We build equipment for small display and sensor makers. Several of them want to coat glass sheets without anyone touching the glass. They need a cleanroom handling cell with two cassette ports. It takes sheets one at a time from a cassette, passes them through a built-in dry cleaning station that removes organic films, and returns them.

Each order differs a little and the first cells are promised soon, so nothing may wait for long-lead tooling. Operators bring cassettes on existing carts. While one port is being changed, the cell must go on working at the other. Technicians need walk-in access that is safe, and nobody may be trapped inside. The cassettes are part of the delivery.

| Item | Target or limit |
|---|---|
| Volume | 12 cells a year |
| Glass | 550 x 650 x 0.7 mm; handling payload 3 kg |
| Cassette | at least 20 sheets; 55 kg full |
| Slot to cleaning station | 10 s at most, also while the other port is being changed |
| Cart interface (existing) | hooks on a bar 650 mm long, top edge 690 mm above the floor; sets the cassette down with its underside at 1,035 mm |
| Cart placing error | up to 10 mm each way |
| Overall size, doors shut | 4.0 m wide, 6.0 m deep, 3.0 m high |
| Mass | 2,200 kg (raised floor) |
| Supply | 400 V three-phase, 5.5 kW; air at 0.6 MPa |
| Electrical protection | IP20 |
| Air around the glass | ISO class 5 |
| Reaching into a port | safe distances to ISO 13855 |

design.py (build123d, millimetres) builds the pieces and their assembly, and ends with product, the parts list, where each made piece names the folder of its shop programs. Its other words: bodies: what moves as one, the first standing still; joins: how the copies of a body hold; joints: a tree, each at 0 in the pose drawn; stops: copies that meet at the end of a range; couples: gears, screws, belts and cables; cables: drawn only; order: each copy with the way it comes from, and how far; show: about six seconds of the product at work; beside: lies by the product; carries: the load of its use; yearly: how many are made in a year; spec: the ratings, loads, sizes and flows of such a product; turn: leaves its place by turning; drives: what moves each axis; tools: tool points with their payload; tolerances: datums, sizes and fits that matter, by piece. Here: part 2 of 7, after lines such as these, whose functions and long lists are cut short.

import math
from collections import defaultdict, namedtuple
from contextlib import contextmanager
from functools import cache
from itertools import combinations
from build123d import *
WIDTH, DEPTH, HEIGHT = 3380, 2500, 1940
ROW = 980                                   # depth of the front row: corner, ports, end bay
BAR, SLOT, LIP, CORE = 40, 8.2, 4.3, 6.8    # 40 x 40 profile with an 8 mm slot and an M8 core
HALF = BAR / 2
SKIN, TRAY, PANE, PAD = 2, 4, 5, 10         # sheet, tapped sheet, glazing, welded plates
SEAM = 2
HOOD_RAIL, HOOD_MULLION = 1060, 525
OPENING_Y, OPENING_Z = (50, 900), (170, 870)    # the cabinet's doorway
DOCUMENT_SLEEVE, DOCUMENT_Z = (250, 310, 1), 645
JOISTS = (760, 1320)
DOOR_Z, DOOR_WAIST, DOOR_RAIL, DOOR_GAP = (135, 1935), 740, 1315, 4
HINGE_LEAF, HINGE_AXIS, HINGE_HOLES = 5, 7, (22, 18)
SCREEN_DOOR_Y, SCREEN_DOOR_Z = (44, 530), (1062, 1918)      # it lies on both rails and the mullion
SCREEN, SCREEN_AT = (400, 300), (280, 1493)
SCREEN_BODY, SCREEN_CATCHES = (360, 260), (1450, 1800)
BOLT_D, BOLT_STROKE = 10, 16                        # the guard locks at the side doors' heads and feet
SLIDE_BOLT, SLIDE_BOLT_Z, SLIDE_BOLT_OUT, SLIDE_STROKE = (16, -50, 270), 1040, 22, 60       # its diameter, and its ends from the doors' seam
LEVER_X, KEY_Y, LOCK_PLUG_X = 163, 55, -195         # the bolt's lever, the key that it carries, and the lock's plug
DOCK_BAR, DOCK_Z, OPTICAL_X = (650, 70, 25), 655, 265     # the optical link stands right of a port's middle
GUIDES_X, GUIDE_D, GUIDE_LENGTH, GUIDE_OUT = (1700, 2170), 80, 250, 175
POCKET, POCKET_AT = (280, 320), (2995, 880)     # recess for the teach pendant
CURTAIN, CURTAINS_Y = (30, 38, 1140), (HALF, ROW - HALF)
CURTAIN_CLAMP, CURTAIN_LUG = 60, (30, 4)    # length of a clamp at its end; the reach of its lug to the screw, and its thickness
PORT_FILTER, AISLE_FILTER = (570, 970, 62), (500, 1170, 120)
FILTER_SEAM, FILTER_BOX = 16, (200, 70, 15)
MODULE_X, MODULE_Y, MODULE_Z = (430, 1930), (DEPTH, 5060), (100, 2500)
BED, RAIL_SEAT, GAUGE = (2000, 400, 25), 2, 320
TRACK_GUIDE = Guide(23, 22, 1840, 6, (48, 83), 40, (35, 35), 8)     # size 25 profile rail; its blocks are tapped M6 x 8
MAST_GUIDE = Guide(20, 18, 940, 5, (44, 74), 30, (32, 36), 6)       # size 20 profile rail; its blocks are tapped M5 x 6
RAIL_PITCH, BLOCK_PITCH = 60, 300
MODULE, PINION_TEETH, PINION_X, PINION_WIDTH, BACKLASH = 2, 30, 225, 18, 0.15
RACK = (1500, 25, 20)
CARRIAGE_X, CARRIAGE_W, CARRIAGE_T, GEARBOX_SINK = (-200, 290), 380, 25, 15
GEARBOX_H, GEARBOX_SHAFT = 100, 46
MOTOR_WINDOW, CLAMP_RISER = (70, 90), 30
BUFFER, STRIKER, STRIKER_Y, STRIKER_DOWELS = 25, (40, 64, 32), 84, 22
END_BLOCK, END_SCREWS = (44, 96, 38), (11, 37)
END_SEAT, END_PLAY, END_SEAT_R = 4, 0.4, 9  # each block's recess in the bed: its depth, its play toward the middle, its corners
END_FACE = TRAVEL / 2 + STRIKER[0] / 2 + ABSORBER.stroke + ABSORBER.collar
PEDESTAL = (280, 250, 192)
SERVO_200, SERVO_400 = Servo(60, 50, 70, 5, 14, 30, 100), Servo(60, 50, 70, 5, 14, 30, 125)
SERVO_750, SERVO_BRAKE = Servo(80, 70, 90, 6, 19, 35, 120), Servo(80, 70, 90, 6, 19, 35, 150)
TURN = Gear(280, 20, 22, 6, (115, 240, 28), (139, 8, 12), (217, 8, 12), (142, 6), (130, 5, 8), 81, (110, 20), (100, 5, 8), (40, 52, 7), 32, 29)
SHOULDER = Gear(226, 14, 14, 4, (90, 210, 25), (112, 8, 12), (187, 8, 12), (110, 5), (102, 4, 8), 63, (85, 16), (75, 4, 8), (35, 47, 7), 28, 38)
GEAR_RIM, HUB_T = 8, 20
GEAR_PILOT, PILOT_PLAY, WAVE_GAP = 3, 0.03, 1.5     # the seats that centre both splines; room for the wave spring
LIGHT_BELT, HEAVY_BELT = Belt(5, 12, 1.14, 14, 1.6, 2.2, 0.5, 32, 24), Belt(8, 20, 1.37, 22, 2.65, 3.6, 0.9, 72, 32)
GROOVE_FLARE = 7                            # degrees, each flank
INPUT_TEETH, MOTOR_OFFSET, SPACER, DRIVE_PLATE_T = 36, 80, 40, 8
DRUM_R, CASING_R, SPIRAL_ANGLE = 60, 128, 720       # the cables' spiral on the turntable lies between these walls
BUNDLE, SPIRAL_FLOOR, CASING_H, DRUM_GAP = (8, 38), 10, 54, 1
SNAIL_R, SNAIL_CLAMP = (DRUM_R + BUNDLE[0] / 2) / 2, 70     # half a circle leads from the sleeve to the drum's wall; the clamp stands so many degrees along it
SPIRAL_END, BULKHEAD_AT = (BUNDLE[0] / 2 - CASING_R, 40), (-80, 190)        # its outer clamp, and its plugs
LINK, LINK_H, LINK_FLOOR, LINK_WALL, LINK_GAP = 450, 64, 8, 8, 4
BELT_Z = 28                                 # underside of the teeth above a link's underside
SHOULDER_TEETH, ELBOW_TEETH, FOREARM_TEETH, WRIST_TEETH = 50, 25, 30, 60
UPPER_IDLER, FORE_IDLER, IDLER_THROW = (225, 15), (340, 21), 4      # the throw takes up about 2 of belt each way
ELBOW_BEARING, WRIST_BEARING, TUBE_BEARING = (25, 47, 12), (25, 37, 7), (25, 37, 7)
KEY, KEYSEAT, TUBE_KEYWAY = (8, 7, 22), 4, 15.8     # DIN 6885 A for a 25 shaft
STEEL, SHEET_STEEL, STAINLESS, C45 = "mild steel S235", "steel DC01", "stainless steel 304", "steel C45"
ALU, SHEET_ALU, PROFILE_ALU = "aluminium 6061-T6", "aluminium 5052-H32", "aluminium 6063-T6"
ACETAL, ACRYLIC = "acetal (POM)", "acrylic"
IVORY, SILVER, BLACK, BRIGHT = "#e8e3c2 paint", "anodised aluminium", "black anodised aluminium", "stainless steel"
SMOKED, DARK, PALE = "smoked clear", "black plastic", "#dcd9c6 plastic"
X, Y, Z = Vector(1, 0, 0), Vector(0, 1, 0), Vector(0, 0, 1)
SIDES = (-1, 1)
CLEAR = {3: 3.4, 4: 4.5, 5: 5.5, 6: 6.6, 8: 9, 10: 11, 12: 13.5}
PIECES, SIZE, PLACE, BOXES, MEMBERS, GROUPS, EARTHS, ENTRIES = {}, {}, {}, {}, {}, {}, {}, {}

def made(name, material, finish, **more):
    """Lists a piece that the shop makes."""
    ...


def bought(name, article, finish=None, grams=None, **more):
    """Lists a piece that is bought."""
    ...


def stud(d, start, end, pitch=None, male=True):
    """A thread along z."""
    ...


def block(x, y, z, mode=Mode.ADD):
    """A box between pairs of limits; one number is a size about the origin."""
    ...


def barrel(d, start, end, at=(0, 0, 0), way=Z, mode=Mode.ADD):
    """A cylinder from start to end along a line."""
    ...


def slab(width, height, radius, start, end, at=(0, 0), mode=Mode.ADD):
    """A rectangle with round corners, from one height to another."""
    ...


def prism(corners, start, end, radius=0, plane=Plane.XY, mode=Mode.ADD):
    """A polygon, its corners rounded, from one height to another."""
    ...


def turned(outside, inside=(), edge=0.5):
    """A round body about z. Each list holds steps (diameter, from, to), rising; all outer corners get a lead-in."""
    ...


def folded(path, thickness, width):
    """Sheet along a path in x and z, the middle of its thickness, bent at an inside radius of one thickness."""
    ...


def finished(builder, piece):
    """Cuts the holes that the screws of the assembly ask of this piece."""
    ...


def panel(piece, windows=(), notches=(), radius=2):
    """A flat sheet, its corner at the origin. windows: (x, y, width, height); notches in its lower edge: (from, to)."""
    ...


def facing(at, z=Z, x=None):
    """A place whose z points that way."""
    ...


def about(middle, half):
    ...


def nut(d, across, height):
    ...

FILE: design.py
@made("Aisle roof", SHEET_ALU, SILVER)
def make_aisle_roof():
    return panel("Aisle roof", [(sum(JOISTS) / 2, SIZE["Aisle roof"][1] / 2, AISLE_FILTER[0] - 40, AISLE_FILTER[1] - 60)])


@made("Screen door", ACRYLIC, SMOKED)
def make_screen_door():
    return panel("Screen door", [(SCREEN_AT[0] - SCREEN_DOOR_Y[0], SCREEN_AT[1] - SCREEN_DOOR_Z[0], SCREEN_BODY[0] + 1, SCREEN_BODY[1] + 1)])


@made("Roof tab", STAINLESS, BRIGHT)
def make_roof_tab():
    return panel("Roof tab", radius=8)


@made("End bay side panel", SHEET_STEEL, IVORY)
def make_end_bay_side_panel():
    return panel("End bay side panel")


@made("Aisle side panel", SHEET_STEEL, IVORY)
def make_aisle_side_panel():
    return panel("Aisle side panel")


@made("Port tray", SHEET_STEEL, IVORY)
def make_port_tray():
    return panel("Port tray")


@made("End bay shelf", SHEET_STEEL, IVORY)
def make_end_bay_shelf():
    return panel("End bay shelf")


@made("Side deck", SHEET_STEEL, IVORY)
def make_side_deck():
    return panel("Side deck")


@made("End bay rear panel", SHEET_ALU, IVORY)
def make_end_bay_rear_panel():
    return panel("End bay rear panel")


@made("Aisle left rear panel", SHEET_ALU, IVORY)
def make_aisle_left_rear_panel():
    return panel("Aisle left rear panel")


@made("Aisle right rear panel", SHEET_ALU, IVORY)
def make_aisle_right_rear_panel():
    return panel("Aisle right rear panel")


@made("Side fascia", SHEET_ALU, IVORY)
def make_side_fascia():
    return panel("Side fascia")


@made("Fascia plate", SHEET_ALU, IVORY)
def make_fascia_plate():
    return panel("Fascia plate")


@made("Front fascia", SHEET_ALU, IVORY)
def make_front_fascia():
    return panel("Front fascia")


@made("Module front panel", SHEET_ALU, IVORY)
def make_module_front_panel():
    width, height, _ = SIZE["Module front panel"]
    return panel("Module front panel", [(x, height, 2 * (BAR + SEAM), 2 * (BAR + SEAM)) for x in (0, width)])     # notched for the corner caps


@made("Module lower panel", SHEET_ALU, IVORY)
def make_module_lower_panel():
    return panel("Module lower panel")


@made("Module end panel", SHEET_ALU, IVORY)
def make_module_end_panel():
    return panel("Module end panel")


@made("Hood roof", SHEET_ALU, SILVER)
def make_hood_roof():
    return panel("Hood roof")


@made("End bay roof", SHEET_ALU, SILVER)
def make_end_bay_roof():
    return panel("End bay roof")


@made("Module roof", SHEET_ALU, SILVER)
def make_module_roof():
    return panel("Module roof")


@made("Module tie", SHEET_ALU, SILVER)
def make_module_tie():
    return panel("Module tie")


@made("Seam strip", SHEET_ALU, SILVER)
def make_seam_strip():
    """Clamps the edges of both right panes to the middle post"""
    return panel("Seam strip")


@made("Stop plate", SHEET_ALU, SILVER)
def make_stop_plate():
    return panel("Stop plate")


@made("Post fascia", STAINLESS, BRIGHT)
def make_post_fascia():
    return panel("Post fascia")


@made("Port deck", STAINLESS, "#2c2c28 stainless steel")
def make_port_deck():
    return panel("Port deck")


@made("Hood front pane", ACRYLIC, SMOKED)
def make_hood_front_pane():
    return panel("Hood front pane")


@made("Hood strip pane", ACRYLIC, SMOKED)
def make_hood_strip_pane():
    return panel("Hood strip pane")


@made("Partition pane", ACRYLIC, SMOKED)
def make_partition_pane():
    return panel("Partition pane")


@made("Hood rear pane", ACRYLIC, SMOKED)
def make_hood_rear_pane():
    return panel("Hood rear pane")


@made("Aisle side pane", ACRYLIC, SMOKED)
def make_aisle_side_pane():
    return panel("Aisle side pane")


@made("Upstand pane", ACRYLIC, SMOKED)
def make_upstand_pane():
    return panel("Upstand pane")


@made("Near door pane", ACRYLIC, SMOKED)
def make_near_door_pane():
    """Slotted for the bolt's inside lever."""
    middle = SIZE["Near door pane"][0] + DOOR_GAP / 2 - LEVER_X - SLIDE_STROKE / 2
    return panel("Near door pane", [(middle, SLIDE_BOLT_Z - DOOR_WAIST - SEAM, SLIDE_STROKE + INSIDE_LEVER[0] + 4, INSIDE_LEVER[0] + 4)])


@made("Far door pane", ACRYLIC, SMOKED)
def make_far_door_pane():
    return panel("Far door pane")


@made("Module upper pane", ACRYLIC, SMOKED)
def make_module_upper_pane():
    """Notched for the cross rail under the first roof seam."""
    return panel("Module upper pane", [(roof_edges()[1] - MODULE_Y[0] - BAR - PANE, SIZE["Module upper pane"][1], BAR + 2 * SEAM, 2 * (BAR + SEAM))])


@made("Module upper door", ACRYLIC, SMOKED)
def make_module_upper_door():
    return panel("Module upper door")


@made("Module lower door", ACRYLIC, SMOKED)
def make_module_lower_door():
    return panel("Module lower door")


@made("Module band cover", ACRYLIC, SMOKED)
def make_module_band_cover():
    return panel("Module band cover")


@made("Module right pane", ACRYLIC, SMOKED)
def make_module_right_pane():
    return panel("Module right pane")


@made("End bay pane", ACRYLIC, "clear")
def make_end_bay_pane():
    return panel("End bay pane")


@made("End bay side pane", ACRYLIC, "clear")
def make_end_bay_side_pane():
    return panel("End bay side pane")


@made("Door panel", "ABS", "#e8e3c2 plastic")
def make_door_panel():
    return panel("Door panel")


# Bent sheet: the path of each section
CABINET_DOOR_Y, CABINET_DOOR_Z = (OPENING_Y[0] + 26, OPENING_Y[1] - 8), (OPENING_Z[0] + 3, OPENING_Z[1] - 3)
CABINET_DOOR_X, CABINET_DOOR_DEPTH = BAR - PANE, 36
CABINET_DOOR_PATH = [(CABINET_DOOR_Z[0] + 1, CABINET_DOOR_DEPTH), (CABINET_DOOR_Z[0] + 1, 1), (CABINET_DOOR_Z[1] - 1, 1), (CABINET_DOOR_Z[1] - 1, CABINET_DOOR_DEPTH)]
AIR_TRAY_X, AIR_TRAY_Z = HALF, (HOOD_RAIL + HALF + 2 * SEAM, HEIGHT - BAR - 2 * SEAM)        # its face stands between mullion and post, its flanges lie behind them
AIR_TRAY_SIDES = [[(y - way * 12, 1), (y + way * (HALF + 3), 1), (y + way * (HALF + 3), AIR_TRAY_X + 1 - BAR)] for y, way in ((HOOD_MULLION, 1), (ROW - HALF, -1))]
AIR_TRAY_PATH = AIR_TRAY_SIDES[0] + AIR_TRAY_SIDES[1][::-1]
TOWER_BRACKET_PATH = [(1, -90), (1, -1), (60, -1)]
POCKET_DEPTH = 45
POCKET_PATH = [(-POCKET[0] / 2 - 32, 1), (-POCKET[0] / 2 - 1, 1), (-POCKET[0] / 2 - 1, POCKET_DEPTH), (POCKET[0] / 2 + 1, POCKET_DEPTH), (POCKET[0] / 2 + 1, 1), (POCKET[0] / 2 + 32, 1)]


def bent(piece, path, width, window=None, cuts=()):
    """window: the middle of a cut through an upright leg, its height and its width; cuts: the like, through all that lies along z."""
    with BuildPart() as part:
        folded(path, SKIN, width)
        for at, *size in cuts:
            slab(*size, 5, min(z for _, z in path) - SKIN, max(z for _, z in path) + SKIN, at[:2], Mode.SUBTRACT)
        if window:
            with BuildSketch(Plane(window[0], x_dir=Z, z_dir=X)):
                RectangleRounded(*window[1:], 5)
            extrude(amount=SKIN, both=True, mode=Mode.SUBTRACT)
        return finished(part, piece)


@made("Cabinet door", SHEET_STEEL, IVORY)
def make_cabinet_door():
    return bent("Cabinet door", CABINET_DOOR_PATH, CABINET_DOOR_Y[1] - CABINET_DOOR_Y[0])


@made("Air tray", SHEET_ALU, "black paint")
def make_air_tray():
    return bent("Air tray", AIR_TRAY_PATH, AIR_TRAY_Z[1] - AIR_TRAY_Z[0])


@made("Pendant pocket", SHEET_STEEL, "#c4c0a4 paint")
def make_pendant_pocket():
    return bent("Pendant pocket", POCKET_PATH, POCKET[1] + 20)


@made("Docking bar", ALU, SILVER)
def make_docking_bar():
    with BuildPart() as part:
        slab(*DOCK_BAR[:2], 6, 0, DOCK_BAR[2])
        block(DOCK_BAR[0], (DOCK_BAR[1] / 2 - 12, DOCK_BAR[1] / 2), (DOCK_BAR[2] - 10, DOCK_BAR[2]), Mode.SUBTRACT)   # ledge for the cart's hook
        return finished(part, "Docking bar")


GUIDE_NOSE, GUIDE_FLAT, GUIDE_SIDE = 75, 36, 32


@made("Floor guide", ACETAL, "white plastic")
def make_floor_guide():
    """Leads the cart in: a round bar with a blunt nose. One flat lies under the sill, the other against its lug."""
    r, shoulder = GUIDE_D / 2, GUIDE_LENGTH - GUIDE_NOSE
    with BuildPart() as part:
        with BuildSketch(Plane.XZ):
            with BuildLine():
                Polyline((0, GUIDE_LENGTH), (0, 0), (r, 0), (r, shoulder))
                flank = JernArc((r, shoulder), (0, 1), 150, 22)
                tip = TangentArc(flank @ 1, (6, GUIDE_LENGTH), tangent=flank % 1)
                Line(tip @ 1, (0, GUIDE_LENGTH))
            make_face()
        revolve(axis=Axis.Z)
        block((GUIDE_FLAT, r), GUIDE_D, (0, GUIDE_LENGTH - GUIDE_OUT + 10), Mode.SUBTRACT)
        block(GUIDE_D, (-r, -GUIDE_SIDE), (0, GUIDE_LENGTH - GUIDE_OUT), Mode.SUBTRACT)
        return finished(part, "Floor guide")


# ---------------------------------------------------------------- pieces: fittings on the outside
HINGE = "offset butt hinge 64 x 60, die-cast zinc"


@bought("Hinge leaf", HINGE, "zinc steel", 70, material="zinc")
def make_hinge_leaf():
    """The fixed leaf with the pin along z; it lies toward -x and is packed out by a pane's thickness toward -y."""
    with BuildPart() as part:
        block((-32, -7), (-HINGE_AXIS - PANE, HINGE_LEAF - HINGE_AXIS), 60)
        for side in SIDES:
            barrel(12, side * 15.1, side * 30)
            block((-8, 0), (-HINGE_AXIS + 1, HINGE_LEAF - HINGE_AXIS), (side * 15.1, side * 30))
        barrel(6, -16, 16)
        return finished(part, "Hinge leaf")


@bought("Hinge flap", HINGE, "zinc steel", 45, material="zinc")
def make_hinge_flap():
    with BuildPart() as part:
        block((7, 32), (-HINGE_AXIS, HINGE_LEAF - HINGE_AXIS), 60)
        barrel(12, -15, 15)
        block((0, 8), (-HINGE_AXIS + 1, HINGE_LEAF - HINGE_AXIS), 30)
        barrel(6.1, -16, 16, mode=Mode.SUBTRACT)
        return finished(part, "Hinge flap")


def cased(piece, width, height, depth, radius=3):
    """A plain case or block that stands on z = 0."""
    with BuildPart() as part:
        slab(width, height, radius, 0, depth)
        return finished(part, piece)


@bought("Door catch", "magnetic door catch 40 N with coded safety switch 24 V, two channels", DARK, 80)
def make_door_catch():
    return cased("Door catch", 34, 70, 15)


CATCH_PLATE, LOCK, TONGUE = (130, 26, 3), (70, 100, 40), (20, 5, 34)
TONGUE_DROP = HEIGHT - DOOR_Z[1] + HALF     # from a lock's origin to its slot
GUARD_LOCK = "solenoid guard lock 24 V 7 W, holds 1500 N, with coded safety switch, two channels"


@bought("Guard catch", GUARD_LOCK, DARK, 450)
def make_guard_catch():
    """Its back is z = 0, and its bolt draws back toward +y."""
    width, height, depth = LOCK
    with BuildPart() as part:
        slab(width, height, 3, 0, depth, (0, 10))
        block(width, (-height, -2), (0, CATCH_PLATE[2]), Mode.SUBTRACT)
        block(TONGUE[0] + 12, about(-TONGUE_DROP, TONGUE[1] / 2 + 4.5), (0, TONGUE[2] + 3), Mode.SUBTRACT)
        barrel(BOLT_D + 0.1, -38, BOLT_STROKE, (0, 0, depth / 2), Y, Mode.SUBTRACT)
        return finished(part, "Guard catch")


@bought("Guard bolt", GUARD_LOCK, "steel", 25)
def make_guard_bolt():
    with BuildPart() as part:
        barrel(BOLT_D, -38, 0, (0, 0, LOCK[2] / 2), Y)
    return part.part


@bought("Lock tongue", "coded steel tongue with an eye, for a guard lock", "zinc steel", 100, material="steel")
def make_lock_tongue():
    with BuildPart() as part:
        slab(*CATCH_PLATE[:2], 3, 0, CATCH_PLATE[2])
        block(*TONGUE[:2], (0, TONGUE[2]))
        barrel(BOLT_D + 1, -TONGUE[1], TONGUE[1], (0, 0, LOCK[2] / 2), Y, Mode.SUBTRACT)
        return finished(part, "Lock tongue")


@bought("Catch plate", "coded steel counter plate for a magnetic catch", "zinc steel", 75, material="steel")
def make_catch_plate():
    return cased("Catch plate", *CATCH_PLATE)


@bought("Escape release", "escape release for the guard lock, with its push rod", "red plastic", 150)
def make_escape_release():
    """From inside, its rod trips the door lock: the robot stops, all four locks lose their supply, and their springs draw the bolts"""
    with BuildPart() as part:
        slab(66, 110, 6, 0, 6)
        barrel(44, 6, 30)
        barrel(8, -BAR - PANE, 0, (18, 0, 0))
        return finished(part, "Escape release")


BOLT_UNIT = "safety door slide bolt, 60 stroke, with key, ball lever, inside lever and a ball detent at each end"
BOLT_PLATE, BOLT_HUB, BOLT_BRIDGE, INSIDE_LEVER = (256, 70, 4), (28, 18), (16, 30), (12, 70)


def bolt_bridge(x, play):
    """A round-topped eye for the slide bolt. In all three pieces, x runs from the doors' seam along the near leaf, y is up, and z = 0 is the pane."""
    (length, width), axis = BOLT_BRIDGE, (0, 0, SLIDE_BOLT_OUT)
    block(about(x, length / 2), width, (0, SLIDE_BOLT_OUT))
    barrel(width, *about(x, length / 2), axis, X)
    barrel(SLIDE_BOLT[0] + play, *about(x, length / 2), axis, X, Mode.SUBTRACT)


@bought("Door lock", "guard lock module 24 V, two channels, with release knob, on a plate with the bolt's keeper", "#55554d plastic", 750)
def make_door_lock():
    """Asks for a stop and frees the bolt's key; the locks at the heads and feet hold the doors to the frame."""
    with BuildPart() as part:
        prism([(-4, -35), (-4, 135), (-140, 135), (-140, 100), (-170, 100), (-170, 10), (-90, 10), (-90, -35)], 0, BOLT_PLATE[2], 5)
        bolt_bridge(-32, 2)
        slab(96, 76, 5, 0, 44, (-118, KEY_Y))                                               # switch and solenoid
        slab(46, 42, 3, 0, 38, (-53, KEY_Y))                                                # head
        block((-56, -30), about(KEY_Y, 9), about(SLIDE_BOLT_OUT, 3), Mode.SUBTRACT)
        barrel(30, 44, 50, (-125, KEY_Y, 0))                                                # release knob
        slab(8, 26, 2, 50, 58, (-125, KEY_Y))
        block((-135, -40), (104, 107), (0, 46))                                             # guard over the switch
        barrel(16, LOCK_PLUG_X, -160, (0, KEY_Y, SLIDE_BOLT_OUT), X)                        # angled plug
        barrel(22, 0, 36, (LOCK_PLUG_X, KEY_Y, 0))
        return finished(part, "Door lock")


@bought("Bolt guide", BOLT_UNIT, "zinc steel", 650, material="steel")
def make_bolt_guide():
    """The lever's hub runs between the second eye and the third."""
    (length, width, thickness), reach = BOLT_PLATE, (BOLT_HUB[1] + BOLT_BRIDGE[0]) / 2
    with BuildPart() as part:
        slab(length, width, 6, 0, thickness, (DOOR_GAP + length / 2, 0))
        slab(80, 40, 8, 0, thickness, (85, 0), Mode.SUBTRACT)
        slab(SLIDE_STROKE + INSIDE_LEVER[0] + 2, INSIDE_LEVER[0] + 0.2, 6, 0, thickness, (LEVER_X + SLIDE_STROKE / 2, 0), Mode.SUBTRACT)
        for x in (DOOR_GAP / 2 + HALF, LEVER_X - reach, LEVER_X + SLIDE_STROKE + reach):
            bolt_bridge(x, 0.1)
        return finished(part, "Bolt guide")


@bought("Door handle", BOLT_UNIT, BRIGHT, 900, material="steel")
def make_door_handle():
    """The bolt, with its ball lever, the key for the lock, and a lever that passes the pane for one who is shut in."""
    axis, lever = Vector(0, 0, SLIDE_BOLT_OUT), Y.rotate(Axis.X, 30)
    with BuildPart() as part:
        barrel(*SLIDE_BOLT, axis, X)
        chamfer(part.edges().filter_by(GeomType.CIRCLE), 3)
        for x in (45, LEVER_X):
            barrel(BOLT_HUB[0], *about(x, BOLT_HUB[1] / 2), axis, X)
        prism([(38, 0), (52, 0), (52, KEY_Y + 7), (SLIDE_BOLT[1], KEY_Y + 7), (SLIDE_BOLT[1], KEY_Y - 7), (38, KEY_Y - 7)], *about(SLIDE_BOLT_OUT, 2))
        barrel(INSIDE_LEVER[0], -INSIDE_LEVER[1], SLIDE_BOLT_OUT, (LEVER_X, 0, 0))
        barrel(11, 0, 100, axis + X * LEVER_X, lever)
        with Locations(facing(axis + X * LEVER_X + lever * 100, lever)):
            Sphere(14)
    return part.part


@bought("Door lamp", "door state lamp 24 V 1 W", PALE, 80)
def make_door_lamp():
    return cased("Door lamp", 60, 120, 12)


@bought("Bow handle", "bow handle 150, aluminium", SILVER, 90)
def make_bow_handle():
    with BuildPart() as part:
        with BuildSketch(Plane.YZ):
            RectangleRounded(150, 90, 30)
            RectangleRounded(122, 62, 16, mode=Mode.SUBTRACT)
            Rectangle(150, 45, align=(Align.CENTER, Align.MAX), mode=Mode.SUBTRACT)
        extrude(amount=10, both=True)
        for side in SIDES:
            block(20, (side * 61, side * 95), (0, 5))
        return finished(part, "Bow handle")


@bought("Document sleeve", "self-adhesive clear sleeve for A4 sheets", "clear", 40, material="PVC")
def make_document_sleeve():
    return cased("Document sleeve", *DOCUMENT_SLEEVE)


@bought("Door knob", "knob 32 with M5 bush", "red plastic", 15)
def make_door_knob():
    with BuildPart() as part:
        turned([(16, 0, 12), (32, 12, 24)], edge=2)
        return finished(part, "Door knob")


LATCH, LATCH_AXIS, CAM_BACK, CAM_T = "flush swing handle 30 x 140 with key lock and 8 mm square spindle", 40, 19.5, 3


@bought("Flush latch", LATCH, "#b4b2a0 plastic", 100)
def make_flush_latch():
    with BuildPart() as part:
        slab(30, 140, 12, 0, 12)
        slab(18, 90, 6, 9, 12, (0, -12), Mode.SUBTRACT)
        for d, start, end in ((12.1, 0, 2), (16.1, 1.9, 7.1)):
            barrel(d, start, end, (0, LATCH_AXIS, 0), mode=Mode.SUBTRACT)
        return finished(part, "Flush latch")


@bought("Latch spindle", LATCH, "steel", 15)
def make_latch_spindle():
    with BuildPart() as part:
        barrel(16, 2, 7, (0, LATCH_AXIS, 0))
        barrel(12, -CAM_BACK, 2, (0, LATCH_AXIS, 0))
        block(8, about(LATCH_AXIS, 4), (0.1 - CAM_BACK - CAM_T, -CAM_BACK))
        return finished(part, "Latch spindle")


@made("Latch cam", STAINLESS, BRIGHT)
def make_latch_cam():
    """Turns behind the keeper"""
    with BuildPart() as part:
        slab(100, 20, 9, 0, CAM_T, (40, 0))
        block(8.2, 8.2, (0, CAM_T), Mode.SUBTRACT)
    return part.part


KEEPER = (60, 30, 10)


@made("Latch keeper", ACETAL, DARK)
def make_latch_keeper():
    """On the doorway frame, behind the jamb"""
    return cased("Latch keeper", *KEEPER)


@bought("Isolator handle", "door-coupled rotary handle for the isolator", DARK, 250)
def make_isolator_handle():
    with BuildPart() as part:
        slab(100, 100, 6, 0, 20)
        barrel(70, 20, 28)
        slab(20, 80, 6, 28, 48)
        barrel(10, 0, 14, mode=Mode.SUBTRACT)       # takes the shaft's end as the door shuts
        return finished(part, "Isolator handle")


TOUCH = "15 inch touch screen 24 V 30 W"


@bought("Screen case", TOUCH, "#a9a898 plastic", 3400)
def make_screen_case():
    with BuildPart() as part:
        slab(*SCREEN, 5, 0, 10)
        slab(*SCREEN_BODY, 5, -50, 0)
        block(312, 238, (7, 10), Mode.SUBTRACT)
        return finished(part, "Screen case")

@bought("Screen glass", TOUCH, "#33382f plastic", 400)
def make_screen_glass():
    with BuildPart() as part:
        block(312, 238, (7, 9))
    return part.part


STOP = "emergency stop, two break contacts 24 V, in a shroud"


@bought("Stop shroud", STOP, "#eee27a plastic", 130)
def make_stop_shroud():
    with BuildPart() as part:
        turned([(72, 0, 58)], edge=3)
        barrel(58, 28, 58, mode=Mode.SUBTRACT)
        block(80, 22, (38, 52), Mode.SUBTRACT)
        return finished(part, "Stop shroud")


@bought("Stop mushroom", STOP, "red plastic", 20)
def make_stop_mushroom():
    with BuildPart() as part:
        turned([(20, 28, 44), (40, 44, 56)], edge=3)
    return part.part


def push_button():
    """For a 16 mm panel hole; z = 0 is the panel's face."""
    with BuildPart() as part:
        turned([(16, -24, 0), (22, 0, 4), (17, 4, 8)])
    return part.part


@bought("Green button", "push button M16, green, 24 V", "green plastic", 15, threads=[stud(16, 0, -20, 1)])
def make_green_button():
    return push_button()


@bought("Red button", "push button M16, red, 24 V", "red plastic", 15, threads=[stud(16, 0, -20, 1)])
def make_red_button():
    return push_button()


@bought("Black button", "key switch or buzzer M16, 24 V", DARK, 15, threads=[stud(16, 0, -20, 1)])
def make_black_button():
    return push_button()


@bought("Button nut", "ring nut M16 x 1", DARK, 3, threads=[stud(16, 0, 5, 1, False)])
def make_button_nut():
    return nut(16, 20, 5)


TOWER, TOWER_POLE, TIER, TIER_D = "signal tower 24 V 5 W, three tiers, on a pole", 330, 45, 60


@bought("Tower pole", TOWER, PALE, 450)
def make_tower_pole():
    with BuildPart() as part:
        slab(38, 90, 6, 0, 5)
        turned([(34, 5, 30), (20, 30, TOWER_POLE), (TIER_D, TOWER_POLE, TOWER_POLE + 70)], edge=2)
        return finished(part, "Tower pole")


def tier(k):
    with BuildPart() as part:
        turned([(TIER_D, TOWER_POLE + 70 + k * TIER, TOWER_POLE + 70 + (k + 1) * TIER)], edge=1)
    return part.part


@bought("Green tier", TOWER, "green plastic", 50)
def make_green_tier():
    return tier(0)


@bought("Amber tier", TOWER, "orange plastic", 50)
def make_amber_tier():
    return tier(1)


@bought("Red tier", TOWER, "red plastic", 50)
def make_red_tier():
    return tier(2)


@made("Tower bracket", SHEET_ALU, SILVER)
def make_tower_bracket():
    return bent("Tower bracket", TOWER_BRACKET_PATH, 100)


@bought("Light curtain", "type 4 light curtain 1140 mm, 14 mm resolution, 15 ms response, no blind zone, 24 V, sender or receiver", "#23221c plastic", 1750)
def make_light_curtain():
    """Its back lies on z = 0. The beams run from end to end, to within 5 of deck and header; two clamps hold it by lugs at its side."""
    depth, width, length = CURTAIN
    reach, thickness = CURTAIN_LUG
    with BuildPart() as part:
        block(width, length, (0, depth - 2))
        for y in about(0, (length - CURTAIN_CLAMP) / 2):
            slab(width + 2, CURTAIN_CLAMP, 3, 0, depth, (0, y))
            slab(26, 30, 3, 0, thickness, (reach - 3, y))
        block(24, length, (depth - 4, depth), Mode.SUBTRACT)
        return finished(part, "Light curtain")


@bought("Cart sensor", "cart presence sensor 24 V, flat", DARK, 70)
def make_cart_sensor():
    return cased("Cart sensor", 64, 54, 8)


@bought("Optical link", "optical parallel link to the cart, 24 V", DARK, 120)
def make_optical_link():
    with BuildPart() as part:
        slab(80, 76, 4, 0, 5)
        slab(50, 70, 5, 5, 30)
        return finished(part, "Optical link")


@bought("Dock coupler", "floor dock coupler for the cart", "#3a3a34 paint", 1500)
def make_dock_coupler():
    """It hangs under the sill by a shank that is tapped from the side; z = 0 is its top."""
    with BuildPart() as part:
        block((GUIDE_SIDE - 20, GUIDE_SIDE), (5, 70), (-52, 0))
        block(2 * GUIDE_SIDE, (-10, 15), (-70, -8))
        block(150, (-100, -10), (-74, -58))
        block((10, 75), (-100, -40), (-58, -22))
        return finished(part, "Dock coupler")


@bought("Port lamp", "port state lamp 24 V 1 W", "#2a2a26 plastic", 40)
def make_port_lamp():
    return cased("Port lamp", 100, 34, 5)


def filter_unit(piece, size, rim):
    width, length, height = size
    with BuildPart() as part:
        block(width + 2 * rim, length, (0, 3))
        block(width, length, (3, height))
        for side in SIDES:
            barrel(300, height - 8, height, (0, side * length / 4, 0), mode=Mode.SUBTRACT)     # fan inlets
        return finished(part, piece)


@bought("Port filter unit", "slim fan filter unit 570 x 970, ULPA, 230 V 60 W", SILVER, 12000)
def make_port_filter_unit():
    """A seam parts the filter's frame from the fans' case, which has a flat terminal box on top."""
    width, length, height = PORT_FILTER
    with BuildPart() as part:
        add(filter_unit("Port filter unit", PORT_FILTER, 25))
        with BuildSketch(Plane.XY.offset(FILTER_SEAM)):
            Rectangle(width, length)
            Rectangle(width - 2 * SEAM, length - 2 * SEAM, mode=Mode.SUBTRACT)
        extrude(amount=SEAM, mode=Mode.SUBTRACT)
        slab(*FILTER_BOX[:2], 4, height, height + FILTER_BOX[2], (-FILTER_BOX[0] / 2, 45 - length / 2))
    return part.part


@bought("Aisle filter unit", "fan filter unit 500 x 1170, ULPA, 230 V 110 W", SILVER, 19000)
def make_aisle_filter_unit():
    return filter_unit("Aisle filter unit", AISLE_FILTER, 45)


@bought("Ioniser", "ioniser bar 700, 24 V 10 W", PALE, 700)
def make_ioniser():
    with BuildPart() as part:
        block(760, 28, (0, 5))
        block(700, 28, (5, 45))
        with GridLocations(80, 0, 8, 1):
            barrel(14, 45, 53)
        return finished(part, "Ioniser")


@bought("Vacuum pump", "dry vacuum pump 400 V 1.1 kW, -70 kPa", "#77756a paint", 28000)
def make_vacuum_pump():
    """Its shaft runs along -x from the origin's side."""
    axis = (0, 0, 185)
    with BuildPart() as part:
        barrel(320, 0, 110, axis, -X)
        fillet(part.edges().filter_by(GeomType.CIRCLE), 35)
        barrel(170, 110, 340, axis, -X)
        barrel(200, 340, 410, axis, -X)
        for k in range(8):
            with Locations(Pos(axis) * Rot(22.5 * k, 0, 0)):
                block((-335, -125), 5, 196)
        block((-290, -190), 100, (270, 315))
        block((-320, -40), 230, (0, 12))
        for side in SIDES:
            barrel(90, 90, 310, (0, side * 62, 55), -X)
    return part.part


@bought("Module prop", "levelling foot M12 x 100 on a slot flange, pad 50", "zinc steel", 320, material="steel")
def make_module_prop():
    """Under the long rails, and under the rails that carry the shuttle"""
    with BuildPart() as part:
        slab(38, 90, 6, 0, 5)
        turned([(24, 5, 35), (12, 35, MODULE_Z[0] - 14), (50, MODULE_Z[0] - 14, MODULE_Z[0])], edge=1)
        return finished(part, "Module prop")


# ---------------------------------------------------------------- pieces: motors and gears
def servo_case(piece, s):
    """z = 0 is the flange's face, the shaft points up, the plugs lie toward +x."""
    corner, cap = s.circle / 2 / math.sqrt(2) - 6.5, -s.length + 25
    with BuildPart() as part:
        slab(s.side, s.side, 4, cap, 0)
        for sx in SIDES:
            for sy in SIDES:
                block((sx * corner, sx * s.side), (sy * corner, sy * s.side), (cap, -8), Mode.SUBTRACT)
        barrel(s.side - 4, -s.length, cap)                                  # encoder cap
        barrel(s.pilot - 0.04, 0, 3)
        block((s.side / 2, s.side / 2 + 14), 22, (cap + 6, cap + 28))       # keyed power plug
        block((s.side / 2 - 6, s.side / 2 + 14), 18, (cap - 21, cap - 3))   # keyed encoder plug
        barrel(s.side / 2 + 0.2, cap + 9.9, -11.9, mode=Mode.SUBTRACT)
        barrel(s.shaft + 0.1, -12, 3, mode=Mode.SUBTRACT)
        return finished(part, piece)


def servo_rotor(s):
    with BuildPart() as part:
        turned([(s.side / 2, 35 - s.length, -12), (s.shaft - 0.02, -12, s.reach)])
        block((s.shaft / 2 - 1, s.shaft), s.shaft, (6, s.reach), Mode.SUBTRACT)
    return part.part


TRAVEL_MOTOR = "AC servo motor 750 W 230 V, 2.39 N m, 3000 rpm, batteryless multi-turn absolute encoder"
TURN_MOTOR = "AC servo motor 400 W 230 V, 1.27 N m, 3000 rpm, batteryless multi-turn absolute encoder"
LIFT_MOTOR = "AC servo motor 750 W 230 V, 2.39 N m, 3000 rpm, 24 V spring brake, batteryless multi-turn absolute encoder"
SHOULDER_MOTOR = "AC servo motor 200 W 230 V, 0.64 N m, 3000 rpm, batteryless multi-turn absolute encoder"


@bought("Travel motor", TRAVEL_MOTOR, "#24262a paint", 1700)
def make_travel_motor():
    return servo_case("Travel motor", SERVO_750)


@bought("Travel rotor", TRAVEL_MOTOR, "steel", 600)
def make_travel_rotor():
    return servo_rotor(SERVO_750)


@bought("Turn motor", TURN_MOTOR, "#24262a paint", 950)
def make_turn_motor():
    return servo_case("Turn motor", SERVO_400)


@bought("Turn rotor", TURN_MOTOR, "steel", 300)
def make_turn_rotor():
    return servo_rotor(SERVO_400)


@bought("Lift motor", LIFT_MOTOR, "#24262a paint", 2400)
def make_lift_motor():
    return servo_case("Lift motor", SERVO_BRAKE)


@bought("Lift rotor", LIFT_MOTOR, "steel", 700)
def make_lift_rotor():
    return servo_rotor(SERVO_BRAKE)


@bought("Shoulder motor", SHOULDER_MOTOR, "#24262a paint", 650)
def make_shoulder_motor():
    return servo_case("Shoulder motor", SERVO_200)


@bought("Shoulder rotor", SHOULDER_MOTOR, "steel", 200)
def make_shoulder_rotor():
    return servo_rotor(SERVO_200)


GEARBOX = "planetary gearbox size 80, 10:1, 38 N m, with a clamp hub for the motor's shaft"


@bought("Gearbox case", GEARBOX, "#3b4a5c paint", 1500)
def make_gearbox_case():
    """z = 0 is the output flange's face; the motor's flange is turned by 45 degrees."""
    with BuildPart() as part:
        slab(80, 80, 8, 0, 10)
        barrel(59.96, -3, 0)
        barrel(76, 10, GEARBOX_H - 25)
        with Locations(Rot(0, 0, 45)):
            block(80, 80, (GEARBOX_H - 25, GEARBOX_H))
        for d, start, end in ((20.1, -3, 15), (50.2, 14.9, 45.1), (34.2, 45, GEARBOX_H), (SERVO_750.pilot, GEARBOX_H - 4, GEARBOX_H)):
            barrel(d, start, end, mode=Mode.SUBTRACT)
        return finished(part, "Gearbox case")


@bought("Gearbox output", GEARBOX, "steel", 500)
def make_gearbox_output():
    with BuildPart() as part:
        turned([(PINION_BORE - 0.05, -GEARBOX_SHAFT, 15), (50, 15, 45)])
        block((8, 12.5), KEYWAY[0] - 0.05, (3 - GEARBOX_SHAFT, -14))      # key 6 x 6, DIN 6885
    return part.part


@bought("Gearbox input", GEARBOX, "steel", 200)
def make_gearbox_input():
    with BuildPart() as part:
        turned([(34, 45.2, GEARBOX_H - 6)])
        barrel(SERVO_750.shaft, GEARBOX_H - SERVO_750.reach - 1, GEARBOX_H, mode=Mode.SUBTRACT)
    return part.part


def ring_top(g):
    return g.floor + g.recess + g.ring[2]


def spline_top(g):
    return ring_top(g) - g.boss


def race(piece, size, outer, z=0):
    bore, outside, width = size
    split, rib = (bore + outside) / 2 - 0.14 * (outside - bore) * (width < 15), min(width, outside - bore) / 4
    steps = lambda play: [(split + play, z, z + 0.3 * width - play / 2), (split + rib + play, z + 0.3 * width - play / 2, z + 0.7 * width + play / 2), (split + play, z + 0.7 * width + play / 2, z + width)]
    with BuildPart() as part:
        turned(*(([(outside, z, z + width)], steps(0.1)) if outer else (steps(0), [(bore, z, z + width)])), edge=0)
        return finished(part, piece)


def stock_race(size, outer):
    bore, outside, width = size
    split = bore + 0.32 * (outside - bore)
    with BuildPart() as part:
        turned([(outside if outer else split, 0, width)], [(split + 0.2 if outer else bore, 0, width)], 0.3 * outer)
    return part.part


def flexspline(piece, g):
    with BuildPart() as part:
        turned([(g.flange[0] - PILOT_PLAY, g.floor, g.floor + g.flange[1]), (g.cup, g.floor + g.flange[1], spline_top(g) - 2)], [(g.cup - 1.6, g.floor, spline_top(g) - 2)], 0)
        return finished(part, piece)


def circular_spline(piece, g):
    span = (spline_top(g) - g.circular[1], spline_top(g))
    with BuildPart() as part:
        turned([(g.circular[0] - PILOT_PLAY, *span)], [(g.cup + 0.2, *span)])
        return finished(part, piece)


def wave_generator(g):
    """On its hollow shaft, with a flat for the pulley's set screw."""
    d, _, width = g.bearing
    cam, seat = (spline_top(g) - g.circular[1] + 4, spline_top(g) - 2), spline_top(g) + 3
    with BuildPart() as part:
        turned([(d, -g.stub, g.floor), (d + 3.5, g.floor, cam[0]), (g.cup - 1.8, *cam), (d + 3.5, cam[1], seat), (d, seat, seat + width + 1)], [(g.bore, -g.stub, seat + width + 1)])
        block((d / 2 - 0.5, d), d, (-g.stub, 24 - g.stub), Mode.SUBTRACT)
    return part.part


TURN_GEAR, SHOULDER_GEAR = "hollow strain wave gear set size 32, 100:1, 137 N m", "hollow strain wave gear set size 25, 80:1, 63 N m"


@bought("Turn flexspline", TURN_GEAR, "steel", 600)
def make_turn_flexspline():
    return flexspline("Turn flexspline", TURN)


@bought("Turn circular spline", TURN_GEAR, "steel", 900)
def make_turn_circular_spline():
    return circular_spline("Turn circular spline", TURN)


@bought("Turn wave generator", TURN_GEAR, "steel", 900)
def make_turn_wave_generator():
    return wave_generator(TURN)


@bought("Turn ring inner", "crossed roller bearing 115 x 240 x 28, sealed on both sides", "steel", 1900)
def make_turn_ring_inner():
    return race("Turn ring inner", TURN.ring, False, TURN.floor + TURN.recess)


@bought("Turn ring outer", "crossed roller bearing 115 x 240 x 28, sealed on both sides", "steel", 4900)
def make_turn_ring_outer():
    return race("Turn ring outer", TURN.ring, True, TURN.floor + TURN.recess)


@bought("Shoulder flexspline", SHOULDER_GEAR, "steel", 280)
def make_shoulder_flexspline():
    return flexspline("Shoulder flexspline", SHOULDER)


@bought("Shoulder circular spline", SHOULDER_GEAR, "steel", 420)
def make_shoulder_circular_spline():
    return circular_spline("Shoulder circular spline", SHOULDER)


@bought("Shoulder wave generator", SHOULDER_GEAR, "steel", 450)
def make_shoulder_wave_generator():
    return wave_generator(SHOULDER)


@bought("Shoulder ring inner", "crossed roller bearing 90 x 210 x 25, sealed on both sides", "steel", 1500)
def make_shoulder_ring_inner():
    return race("Shoulder ring inner", SHOULDER.ring, False, SHOULDER.floor + SHOULDER.recess)


@bought("Shoulder ring outer", "crossed roller bearing 90 x 210 x 25, sealed on both sides", "steel", 3400)
def make_shoulder_ring_outer():
    return race("Shoulder ring outer", SHOULDER.ring, True, SHOULDER.floor + SHOULDER.recess)


@bought("Turn input bearing inner", "sealed ball bearing 6808-2RS, 40 x 52 x 7", "steel", 13)
def make_turn_input_bearing_inner():
    return race("Turn input bearing inner", TURN.bearing, False)


@bought("Turn input bearing outer", "sealed ball bearing 6808-2RS, 40 x 52 x 7", "steel", 20)
def make_turn_input_bearing_outer():
    return race("Turn input bearing outer", TURN.bearing, True)


@bought("Shoulder input bearing inner", "sealed ball bearing 6807-2RS, 35 x 47 x 7", "steel", 11)
def make_shoulder_input_bearing_inner():
    return race("Shoulder input bearing inner", SHOULDER.bearing, False)


@bought("Shoulder input bearing outer", "sealed ball bearing 6807-2RS, 35 x 47 x 7", "steel", 18)
def make_shoulder_input_bearing_outer():
    return race("Shoulder input bearing outer", SHOULDER.bearing, True)


def wave_spring(g):
    """Preloads both input bearings and takes up the stack's error; drawn 0.2 into the hub that squeezes it."""
    seat, strip = g.bearing[1], 0.4
    crests = [Vector(seat * (k - 3) / 6, (WAVE_GAP + 0.2 - strip) * (k % 2)) for k in range(7)]
    with BuildPart() as part:
        with BuildSketch(Plane.XZ):
            with BuildLine():
                for lift in (0, strip):
                    Spline([at + Y * lift for at in crests], tangents=[X] * len(crests))
                for at in (crests[0], crests[-1]):
                    Line(at, at + Y * strip)
            make_face()
        extrude(amount=seat, both=True)
        barrel(seat - 0.5, -1, 3, mode=Mode.INTERSECT)
        barrel(seat - 4.5, -1, 3, mode=Mode.SUBTRACT)
    return part.part


@bought("Turn wave spring", "wave spring for a 52 mm bearing seat, 3 high when free, 110 N at 1.5", "steel", 1, material="spring steel", flexible=True)
def make_turn_wave_spring():
    return wave_spring(TURN)


@bought("Shoulder wave spring", "wave spring for a 47 mm bearing seat, 3 high when free, 90 N at 1.5", "steel", 1, material="spring steel", flexible=True)
def make_shoulder_wave_spring():
    return wave_spring(SHOULDER)


@bought("Thin bearing inner", "BEARING 6805")
def make_thin_bearing_inner():
    return stock_race(WRIST_BEARING, False)


@bought("Thin bearing outer", "BEARING 6805")
def make_thin_bearing_outer():
    return stock_race(WRIST_BEARING, True)


@bought("Elbow bearing inner", "BEARING 6005")
def make_elbow_bearing_inner():
    return stock_race(ELBOW_BEARING, False)


@bought("Elbow bearing outer", "BEARING 6005")
def make_elbow_bearing_outer():
    return stock_race(ELBOW_BEARING, True)


@bought("Steady bearing inner", "BEARING 6002")
def make_steady_bearing_inner():
    return stock_race((15, 32, 9), False)


@bought("Steady bearing outer", "BEARING 6002")
def make_steady_bearing_outer():
    return stock_race((15, 32, 9), True)


@bought("Thrust bearing inner", "angular contact ball bearing 7202, 15 x 35 x 11", "steel", 16)
def make_thrust_bearing_inner():
    return race("Thrust bearing inner", (15, 35, 11), False)


@bought("Thrust bearing outer", "angular contact ball bearing 7202, 15 x 35 x 11", "steel", 30)
def make_thrust_bearing_outer():
    return race("Thrust bearing outer", (15, 35, 11), True)


HUB_PILOT, TIGHT = 44, 0.02     # an N7 seat for an outer ring that has one shoulder only


def gear_housing(piece, g, pilot, play):
    """z = 0 is its underside. A seat centres the flexspline; the top step and the hub make the labyrinth."""
    _, seat, width = g.bearing
    recess, ring_z = (g.ring[0] + g.ring[1]) // 2 + 10, g.floor + g.recess
    with BuildPart() as part:
        turned([(pilot - play, -3, 0), (g.d, 0, ring_top(g) + GEAR_RIM)],
               [(seat - 4, -3, g.floor - width), (seat, g.floor - width, g.floor), (g.flange[0], g.floor, g.floor + GEAR_PILOT),
                (recess, g.floor + GEAR_PILOT, ring_z), (g.ring[1], ring_z, ring_top(g)), (g.ring[1] + 6, ring_top(g), ring_top(g) + GEAR_RIM)])
        return finished(part, piece)


def gear_hub(piece, g, bores):
    """z = 0 lies on the crossed roller ring, and a skirt centres the circular spline; bores: the steps above the wave generator's end."""
    _, seat, width = g.bearing
    skirt, shoulder = -g.boss - GEAR_PILOT, 3 + width + WAVE_GAP - g.boss
    with BuildPart() as part:
        turned([(g.ring[0] - 0.04, skirt, 0), ((g.ring[0] + g.ring[1]) // 2 - 6, 0, 2), (g.ring[1] + 4, 2, GEAR_RIM + 2), (g.ring[1] + 15, GEAR_RIM + 2, HUB_T), (HUB_PILOT - 0.05, HUB_T, HUB_T + 3)],
               [(g.circular[0], skirt, -g.boss), (seat, -g.boss, shoulder), (seat - 4, shoulder, shoulder + 3), *((d, start or shoulder + 3, end) for d, start, end in bores)])
        return finished(part, piece)


@made("Turn housing", ALU, SILVER)
def make_turn_housing():
    return gear_housing("Turn housing", TURN, PEDESTAL[1], 0.2)


@made("Shoulder housing", ALU, SILVER)
def make_shoulder_housing():
    return gear_housing("Shoulder housing", SHOULDER, 50, 0.08)


SLEEVE_D, SLEEVE_LENGTH, SLEEVE_FLANGE, SLEEVE_FLAT = 29.5, 177, (56, 4), 14


@made("Turn hub", ALU, SILVER)
def make_turn_hub():
    return gear_hub("Turn hub", TURN, [(TURN.bore, None, HUB_T + 3)])


@made("Shoulder hub", ALU, SILVER)
def make_shoulder_hub():
    seat = HUB_T + 3 - TUBE_BEARING[2]
    return gear_hub("Shoulder hub", SHOULDER, [(TUBE_BEARING[1] - 4, None, seat), (TUBE_BEARING[1] - TIGHT, seat, HUB_T + 3)])


@made("Cable sleeve", ALU, SILVER)
def make_cable_sleeve():
    """Stands still on the drive plate: the cables rise in it untwisted, clear of the turn gear's fast shaft. Its top carries the drum on a flat."""
    with BuildPart() as part:
        turned([(SLEEVE_D - 0.05, -SLEEVE_LENGTH, -6), (DRIVE_PLATE_BORE - 0.2, -6, 0), (SLEEVE_FLANGE[0], 0, SLEEVE_FLANGE[1])], [(25, -SLEEVE_LENGTH, SLEEVE_FLANGE[1])])
        block((SLEEVE_FLAT, SLEEVE_D), SLEEVE_D, (-SLEEVE_LENGTH, SPIRAL_FLOOR - 2 - SLEEVE_LENGTH), Mode.SUBTRACT)
        return finished(part, "Cable sleeve")


DRUM_WALL, DRUM_ARCS = 6, (75, 305)


@made("Spiral drum", ALU, SILVER)
def make_spiral_drum():
    """It stands still with the sleeve. Its wall is a snail, which leads the bundle from its clamp out through a gate and takes up the turns."""
    faces = DRUM_R - DRUM_WALL, DRUM_R
    with BuildPart() as part:
        barrel(2 * DRUM_R, 0, SPIRAL_FLOOR)
        barrel(SLEEVE_D, 0, SPIRAL_FLOOR, mode=Mode.SUBTRACT)
        with BuildSketch(Plane.XY.offset(SPIRAL_FLOOR)):
            with BuildLine():
                leads = [CenterArc((-SNAIL_R, 0), r - SNAIL_R, 180, DRUM_ARCS[0]) for r in faces]
                rims = [CenterArc((0, 0), r, 180, -DRUM_ARCS[1]) for r in faces]
                for inner, outer in (leads, rims):
                    TangentArc(inner @ 1, outer @ 1, tangent=inner % 1)
            make_face()
        extrude(amount=BUNDLE[1])
        return finished(part, "Spiral drum")


@bought("Spiral clamp", "strain relief clamp for flat cable, 38 x 8, on edge, foam lined", DARK, 12)
def make_spiral_clamp():
    """A bridge over the bundle, which runs along y."""
    with BuildPart() as part:
        block(36, 12, (0, 3))
        block(BUNDLE[0] + 7, 12, (3, BUNDLE[1] + 3))
        block(BUNDLE[0], 12, (0, BUNDLE[1]), Mode.SUBTRACT)
        return finished(part, "Spiral clamp")


def casing_outline(height):
    """As wide as the turntable, with a notch for the outer clamp."""
    barrel(TURN.d, 0, height)
    slab(100, 100, 6.5, 0, height, (SPIRAL_END[0] - 38, SPIRAL_END[1] + 18), Mode.SUBTRACT)


@made("Spiral casing", ACETAL, DARK)
def make_spiral_casing():
    """It turns with the column. The spiral slides on its floor, and unwinds against its wall."""
    with BuildPart() as part:
        casing_outline(CASING_H)
        barrel(2 * CASING_R, SPIRAL_FLOOR, CASING_H, mode=Mode.SUBTRACT)
        barrel(2 * (DRUM_R + DRUM_GAP), 0, SPIRAL_FLOOR, mode=Mode.SUBTRACT)
        return finished(part, "Spiral casing")


@made("Spiral lid", SHEET_ALU, SILVER)
def make_spiral_lid():
    with BuildPart() as part:
        casing_outline(SKIN)
        return finished(part, "Spiral lid")


def tip_d(teeth, b=LIGHT_BELT):
    return round(teeth * b.pitch / math.pi - b.back, 2)


def grooves(teeth, start, b=LIGHT_BELT):
    """The groove of an HTD pulley, ISO 13050 H5M or H8M: a round bottom, flared flanks and rounded tips."""
    r = tip_d(teeth, b) / 2
    with BuildSketch(mode=Mode.PRIVATE) as gap:
        with BuildLine():
            bottom = CenterArc((0, 0), b.groove, 90 + GROOVE_FLARE, 180 - 2 * GROOVE_FLARE)
            flanks = [PolarLine(bottom @ end, b.depth, angle) for end, angle in ((0, GROOVE_FLARE), (1, -GROOVE_FLARE))]
            Line(flanks[0] @ 1, flanks[1] @ 1)
        make_face()
    with BuildSketch(mode=Mode.PRIVATE) as wheel:
        Circle(r)
        with PolarLocations(r - b.depth + b.groove, teeth):
            add(gap.sketch, mode=Mode.SUBTRACT)
        fillet([corner for corner in wheel.vertices() if Vector(corner).length > r - 0.01], b.tip)
    with BuildSketch(Plane.XY.offset(start)) as gaps:
        Circle(r + 1)
        add(wheel.sketch, mode=Mode.SUBTRACT)
    extrude(gaps.sketch, b.face, mode=Mode.SUBTRACT)


PULLEY_HUB, PULLEY_RECESS = 12, 8       # hub and flange together; depth of a recess in the top


def pulley(piece, teeth, bore, hub, recess=0, b=LIGHT_BELT, keyed=False):
    """From z = 0: hub, flange, teeth. A keyway lies toward +x."""
    top, tip = PULLEY_HUB + b.face, tip_d(teeth, b)
    with BuildPart() as part:
        turned([(hub, 0, PULLEY_HUB - 2), (round(tip) + 6, PULLEY_HUB - 2, PULLEY_HUB), (tip, PULLEY_HUB, top)],
               [(bore, 0, top - PULLEY_RECESS), (recess, top - PULLEY_RECESS, top)] if recess else [(bore, 0, top)])
        grooves(teeth, PULLEY_HUB, b)
        if keyed:
            block((0, TUBE_KEYWAY), KEY[0], (0, top), Mode.SUBTRACT)
        return finished(part, piece)


PULLEY_SEAT, ARM_PULLEY_HUB = 22, 40


@bought("Motor pulley", "toothed pulley 36-5M-12, flanged, bore 14 H7, two set screw holes", SILVER, 110, material="aluminium")
def make_motor_pulley():
    return pulley("Motor pulley", INPUT_TEETH, SERVO_200.shaft, SERVO_200.shaft + 16)


@bought("Turn input pulley", "toothed pulley 36-5M-12, flanged, bore 40 H7, one set screw hole", SILVER, 80, material="aluminium")
def make_turn_input_pulley():
    return pulley("Turn input pulley", INPUT_TEETH, TURN.bearing[0], TURN.bearing[0] + 16)


@bought("Shoulder input pulley", "toothed pulley 36-5M-12, flanged, bore 35 H7, one set screw hole", SILVER, 90, material="aluminium")
def make_shoulder_input_pulley():
    return pulley("Shoulder input pulley", INPUT_TEETH, SHOULDER.bearing[0], SHOULDER.bearing[0] + 16)


@bought("Shoulder pulley", "toothed pulley 50-8M-20, flanged, bore 25 for a press fit, keyway DIN 6885", SILVER, 590, material="aluminium")
def make_shoulder_pulley():
    """Pressed onto the shoulder tube, and keyed."""
    return pulley("Shoulder pulley", SHOULDER_TEETH, TUBE_BEARING[0] - 0.04, 2 * TUBE_BEARING[0], 105, HEAVY_BELT, keyed=True)


@bought("Forearm pulley", "toothed pulley 30-5M-12, flanged, bore 22 H7, set screw holes", SILVER, 75, material="aluminium")
def make_forearm_pulley():
    return pulley("Forearm pulley", FOREARM_TEETH, PULLEY_SEAT, ARM_PULLEY_HUB)


def belt_line(wheels, out):
    """The edges of a line round the wheels, (x, y, radius) in turn, anticlockwise; a negative radius bears on the back."""
    rims = [(Vector(x, y), r + out) for x, y, r in wheels]
    runs = []
    for (a, ra), (b, rb) in zip(rims, rims[1:] + rims[:1]):
        normal = (b - a).normalized().rotate(Axis.Z, -math.degrees(math.acos((ra - rb) / (b - a).length)))
        runs.append((a + normal * ra, b + normal * rb))
    for (start, end), (after, _) in zip(runs, runs[1:] + runs[:1]):
        yield Edge.make_line(start, end)
        yield Edge.make_tangent_arc(end, end - start, after)


def belt(wheels, b=LIGHT_BELT):
    """Drawn as its back, on the pulleys' tips."""
    with BuildPart() as part:
        extrude(Face(Wire(list(belt_line(wheels, b.back))), [Wire(list(belt_line(wheels, 0)))]), b.width, dir=Z)
    return part.part


@bought("Motor belt", "toothed belt 340-5M-12", "black rubber", 15, material="rubber")
def make_motor_belt():
    return belt([(0, 0, tip_d(INPUT_TEETH) / 2), (MOTOR_OFFSET, 0, tip_d(INPUT_TEETH) / 2)])


def arm_belt(b, near, far, idler_at):
    return belt([(0, 0, tip_d(near, b) / 2), (LINK, 0, tip_d(far, b) / 2), (*idler_at, -b.idler / 2 - b.back)], b)


@bought("Upper belt", "toothed belt 1224-8M-20, carbon cord, 1800 N working pull", "black rubber", 120, material="rubber")
def make_upper_belt():
    """It is pulled with 210 N in a stroke, and with 930 N at the drive's peak. The idler on its back is larger than the elbow's pulley."""
    return arm_belt(HEAVY_BELT, SHOULDER_TEETH, ELBOW_TEETH, UPPER_IDLER)


@bought("Forearm belt", "toothed belt 1135-5M-12, glass cord", "black rubber", 55, material="rubber")
def make_forearm_belt():
    return arm_belt(LIGHT_BELT, FOREARM_TEETH, WRIST_TEETH, FORE_IDLER)


IDLER, HEAVY_IDLER = (f"flanged eccentric belt idler {b.idler} x {b.face} on ball bearings" for b in (LIGHT_BELT, HEAVY_BELT))
IDLER_Z, IDLER_HEAD = BELT_Z - LINK_FLOOR, 4


def idler_stud(piece, b):
    neck, top = IDLER_Z + b.face + 1.6, IDLER_Z + b.face + IDLER_HEAD
    with BuildPart() as part:
        turned([(b.foot, 0, IDLER_Z - 1.6), (22, IDLER_Z - 1.6, neck), (26, neck, top)], edge=0)
        return finished(part, piece)


def idler_roller(b):
    """Its flanges keep the belt up on the toothed hub."""
    low, high = IDLER_Z - 1.5, IDLER_Z + b.face + 1.5
    with BuildPart() as part:
        turned([(b.idler + 4, low, IDLER_Z), (b.idler, IDLER_Z, IDLER_Z + b.face), (b.idler + 4, IDLER_Z + b.face, high)], [(22.1, low, high)], 0)
    return part.part


@bought("Idler stud", IDLER, "steel", 55)
def make_idler_stud():
    return idler_stud("Idler stud", LIGHT_BELT)


@bought("Idler roller", IDLER, "steel", 45)
def make_idler_roller():
    return idler_roller(LIGHT_BELT)


@bought("Heavy idler stud", HEAVY_IDLER, "steel", 180)
def make_heavy_idler_stud():
    return idler_stud("Heavy idler stud", HEAVY_BELT)


@bought("Heavy idler roller", HEAVY_IDLER, "aluminium", 300)
def make_heavy_idler_roller():
    return idler_roller(HEAVY_BELT)


DRIVE_PLATE_BORE, BELT_SETTING = 32, 4


@made("Drive plate", ALU, SILVER)
def make_drive_plate():
    """The motor slides in slots, to take up its belt."""
    with BuildPart() as part:
        with BuildSketch():
            with Locations((MOTOR_OFFSET / 2, 0)):
                RectangleRounded(150, 110, 15)
            Circle(DRIVE_PLATE_BORE / 2, mode=Mode.SUBTRACT)
            with Locations((MOTOR_OFFSET, 0)):
                SlotCenterToCenter(BELT_SETTING, SERVO_200.pilot + 0.2, mode=Mode.SUBTRACT)
                with PolarLocations(SERVO_200.circle / 2, 4, 45, rotate=False):
                    SlotCenterToCenter(BELT_SETTING, CLEAR[SERVO_200.screw], mode=Mode.SUBTRACT)
        extrude(amount=DRIVE_PLATE_T)
        return finished(part, "Drive plate")


@made("Drive spacer", ALU, SILVER)
def make_drive_spacer():
    with BuildPart() as part:
        turned([(14, 0, SPACER)], [(CLEAR[5], 0, SPACER)])
    return part.part


# ---------------------------------------------------------------- pieces: track and carriage
def rail_holes(g):
    count = g.length // RAIL_PITCH + 1
    return [(k - (count - 1) / 2) * RAIL_PITCH for k in range(count)]


def rail_section(g, play):
    """Across y, up z: a head, a waist for the balls, and a foot."""
    half = [(g.width / 2 + play, 0), (g.width / 2 + play, 0.3 * g.height), (g.width / 2 - 3 + play, 0.42 * g.height), (g.width / 2 - 3 + play, 0.58 * g.height), (g.width / 2 + play, 0.72 * g.height), (g.width / 2 + play, g.height + play)]
    return half + [(-y, z) for y, z in half[::-1]]


def guide_rail(piece, g):
    with BuildPart() as part:
        prism(rail_section(g, 0), -g.length / 2, g.length / 2, plane=Plane.YZ)
        return finished(part, piece)


def guide_block(piece, g):
    width, length = g.block
    with BuildPart() as part:
        block(length - 24, width, (5, g.total))
        block(length, width - 2, (5.5, g.total - 2))            # end caps with the seals
        prism(rail_section(g, 0.04), -length, length, plane=Plane.YZ, mode=Mode.SUBTRACT)
        return finished(part, piece)


@bought("Track rail", "linear guide rail size 25 x 1840", "steel", 6100)
def make_track_rail():
    return guide_rail("Track rail", TRACK_GUIDE)


@bought("Track block", "linear guide ball block size 25", "steel", 540)
def make_track_block():
    return guide_block("Track block", TRACK_GUIDE)


@bought("Mast rail", "linear guide rail size 20 x 940", "steel", 2160)
def make_mast_rail():
    return guide_rail("Mast rail", MAST_GUIDE)


@bought("Mast block", "linear guide ball block size 20", "steel", 260)
def make_mast_block():
    return guide_block("Mast block", MAST_GUIDE)


@made("Track bed", ALU, SILVER)
def make_track_bed():
    """The rails lie on two steps, against the land between them. Each end block bears on the outer wall of its recess."""
    length, width, thickness = BED
    with BuildPart() as part:
        slab(length, width, 10, 0, thickness)
        for side in SIDES:
            block(length, (side * (GAUGE - TRACK_GUIDE.width) / 2, side * width / 2), (thickness - RAIL_SEAT, thickness), Mode.SUBTRACT)
        for end in SIDES:
            middle = end * (END_FACE + (END_BLOCK[0] - END_PLAY) / 2), STRIKER_Y
            slab(END_BLOCK[0] + END_PLAY, END_BLOCK[1] + 2 * END_SEAT_R, END_SEAT_R, thickness - END_SEAT, thickness, middle, Mode.SUBTRACT)
        return finished(part, "Track bed")


PRESSURE, TOOTH = math.radians(20), math.pi * MODULE
RACK_GAPS = 118         # each side of the middle one


@bought("Rack", "gear rack module 2, 25 x 20 x 1500, C45, teeth induction hardened, with screw and dowel holes", "blackened steel", 5300, material="steel")
def make_rack():
    """Along x; its pitch line is y = 0, its teeth point to +y, and a gap lies at x = 0."""
    length, width, height = RACK
    half = lambda y: TOOTH / 4 + y * math.tan(PRESSURE)
    with BuildPart() as part:
        block(length, (MODULE - width, MODULE), (0, height))
        with BuildSketch(), GridLocations(TOOTH, 0, 2 * RACK_GAPS + 1, 1):
            Polygon(*((side * half(y), y) for side, y in ((1, -1.25 * MODULE), (1, MODULE), (-1, MODULE), (-1, -1.25 * MODULE))), align=None)
        extrude(amount=height, mode=Mode.SUBTRACT)
        return finished(part, "Rack")


PINION_BORE, PINION_HUB, KEYWAY = 20, (40, 16), (6, 12.8)

@bought("Pinion", "spur gear module 2, 30 teeth, C45, teeth induction hardened, bore 20 H7, keyway DIN 6885", "blackened steel", 460, material="steel")
def make_pinion():
    """A tooth and the keyway lie toward +x."""
    pitch_r = MODULE * PINION_TEETH / 2
    base, tip, root = pitch_r * math.cos(PRESSURE), pitch_r + MODULE, pitch_r - 1.25 * MODULE
    involute = lambda r: math.tan(a := math.acos(min(base / r, 1))) - a
    half = lambda r: math.degrees((TOOTH / 2 - BACKLASH) / 2 / pitch_r + involute(pitch_r) - involute(r))
    radii = [root, base, base + 0.6, base + 1.4, pitch_r + 0.6, tip]
    flanks = [(r, -half(r)) for r in radii] + [(r, half(r)) for r in radii[::-1]]
    with BuildPart() as part:
        with BuildSketch():
            Polygon(*((X * r).rotate(Axis.Z, angle + 360 * k / PINION_TEETH) for k in range(PINION_TEETH) for r, angle in flanks), align=None)
        extrude(amount=PINION_WIDTH)
        barrel(PINION_HUB[0], PINION_WIDTH, PINION_WIDTH + PINION_HUB[1])
        barrel(PINION_BORE, 0, 40, mode=Mode.SUBTRACT)
        chamfer(part.edges().filter_by(GeomType.CIRCLE).group_by(SortBy.RADIUS)[0], 0.5)
        block((0, KEYWAY[1]), KEYWAY[0], (0, 40), Mode.SUBTRACT)
        return finished(part, "Pinion")


@made("Carriage", ALU, SILVER)
def make_carriage():
    """The turn motor is lowered into the window to get its shaft out of the pulley."""
    with BuildPart() as part:
        slab(CARRIAGE_X[1] - CARRIAGE_X[0], CARRIAGE_W, 15, 0, CARRIAGE_T, (sum(CARRIAGE_X) / 2, 0))
        slab(84, 84, 9, CARRIAGE_T - GEARBOX_SINK, CARRIAGE_T, (PINION_X, 0), Mode.SUBTRACT)
        barrel(60, 0, CARRIAGE_T, (PINION_X, 0, 0), mode=Mode.SUBTRACT)
        slab(*MOTOR_WINDOW, 9, 0, CARRIAGE_T, (-MOTOR_OFFSET, 0), Mode.SUBTRACT)
        return finished(part, "Carriage")
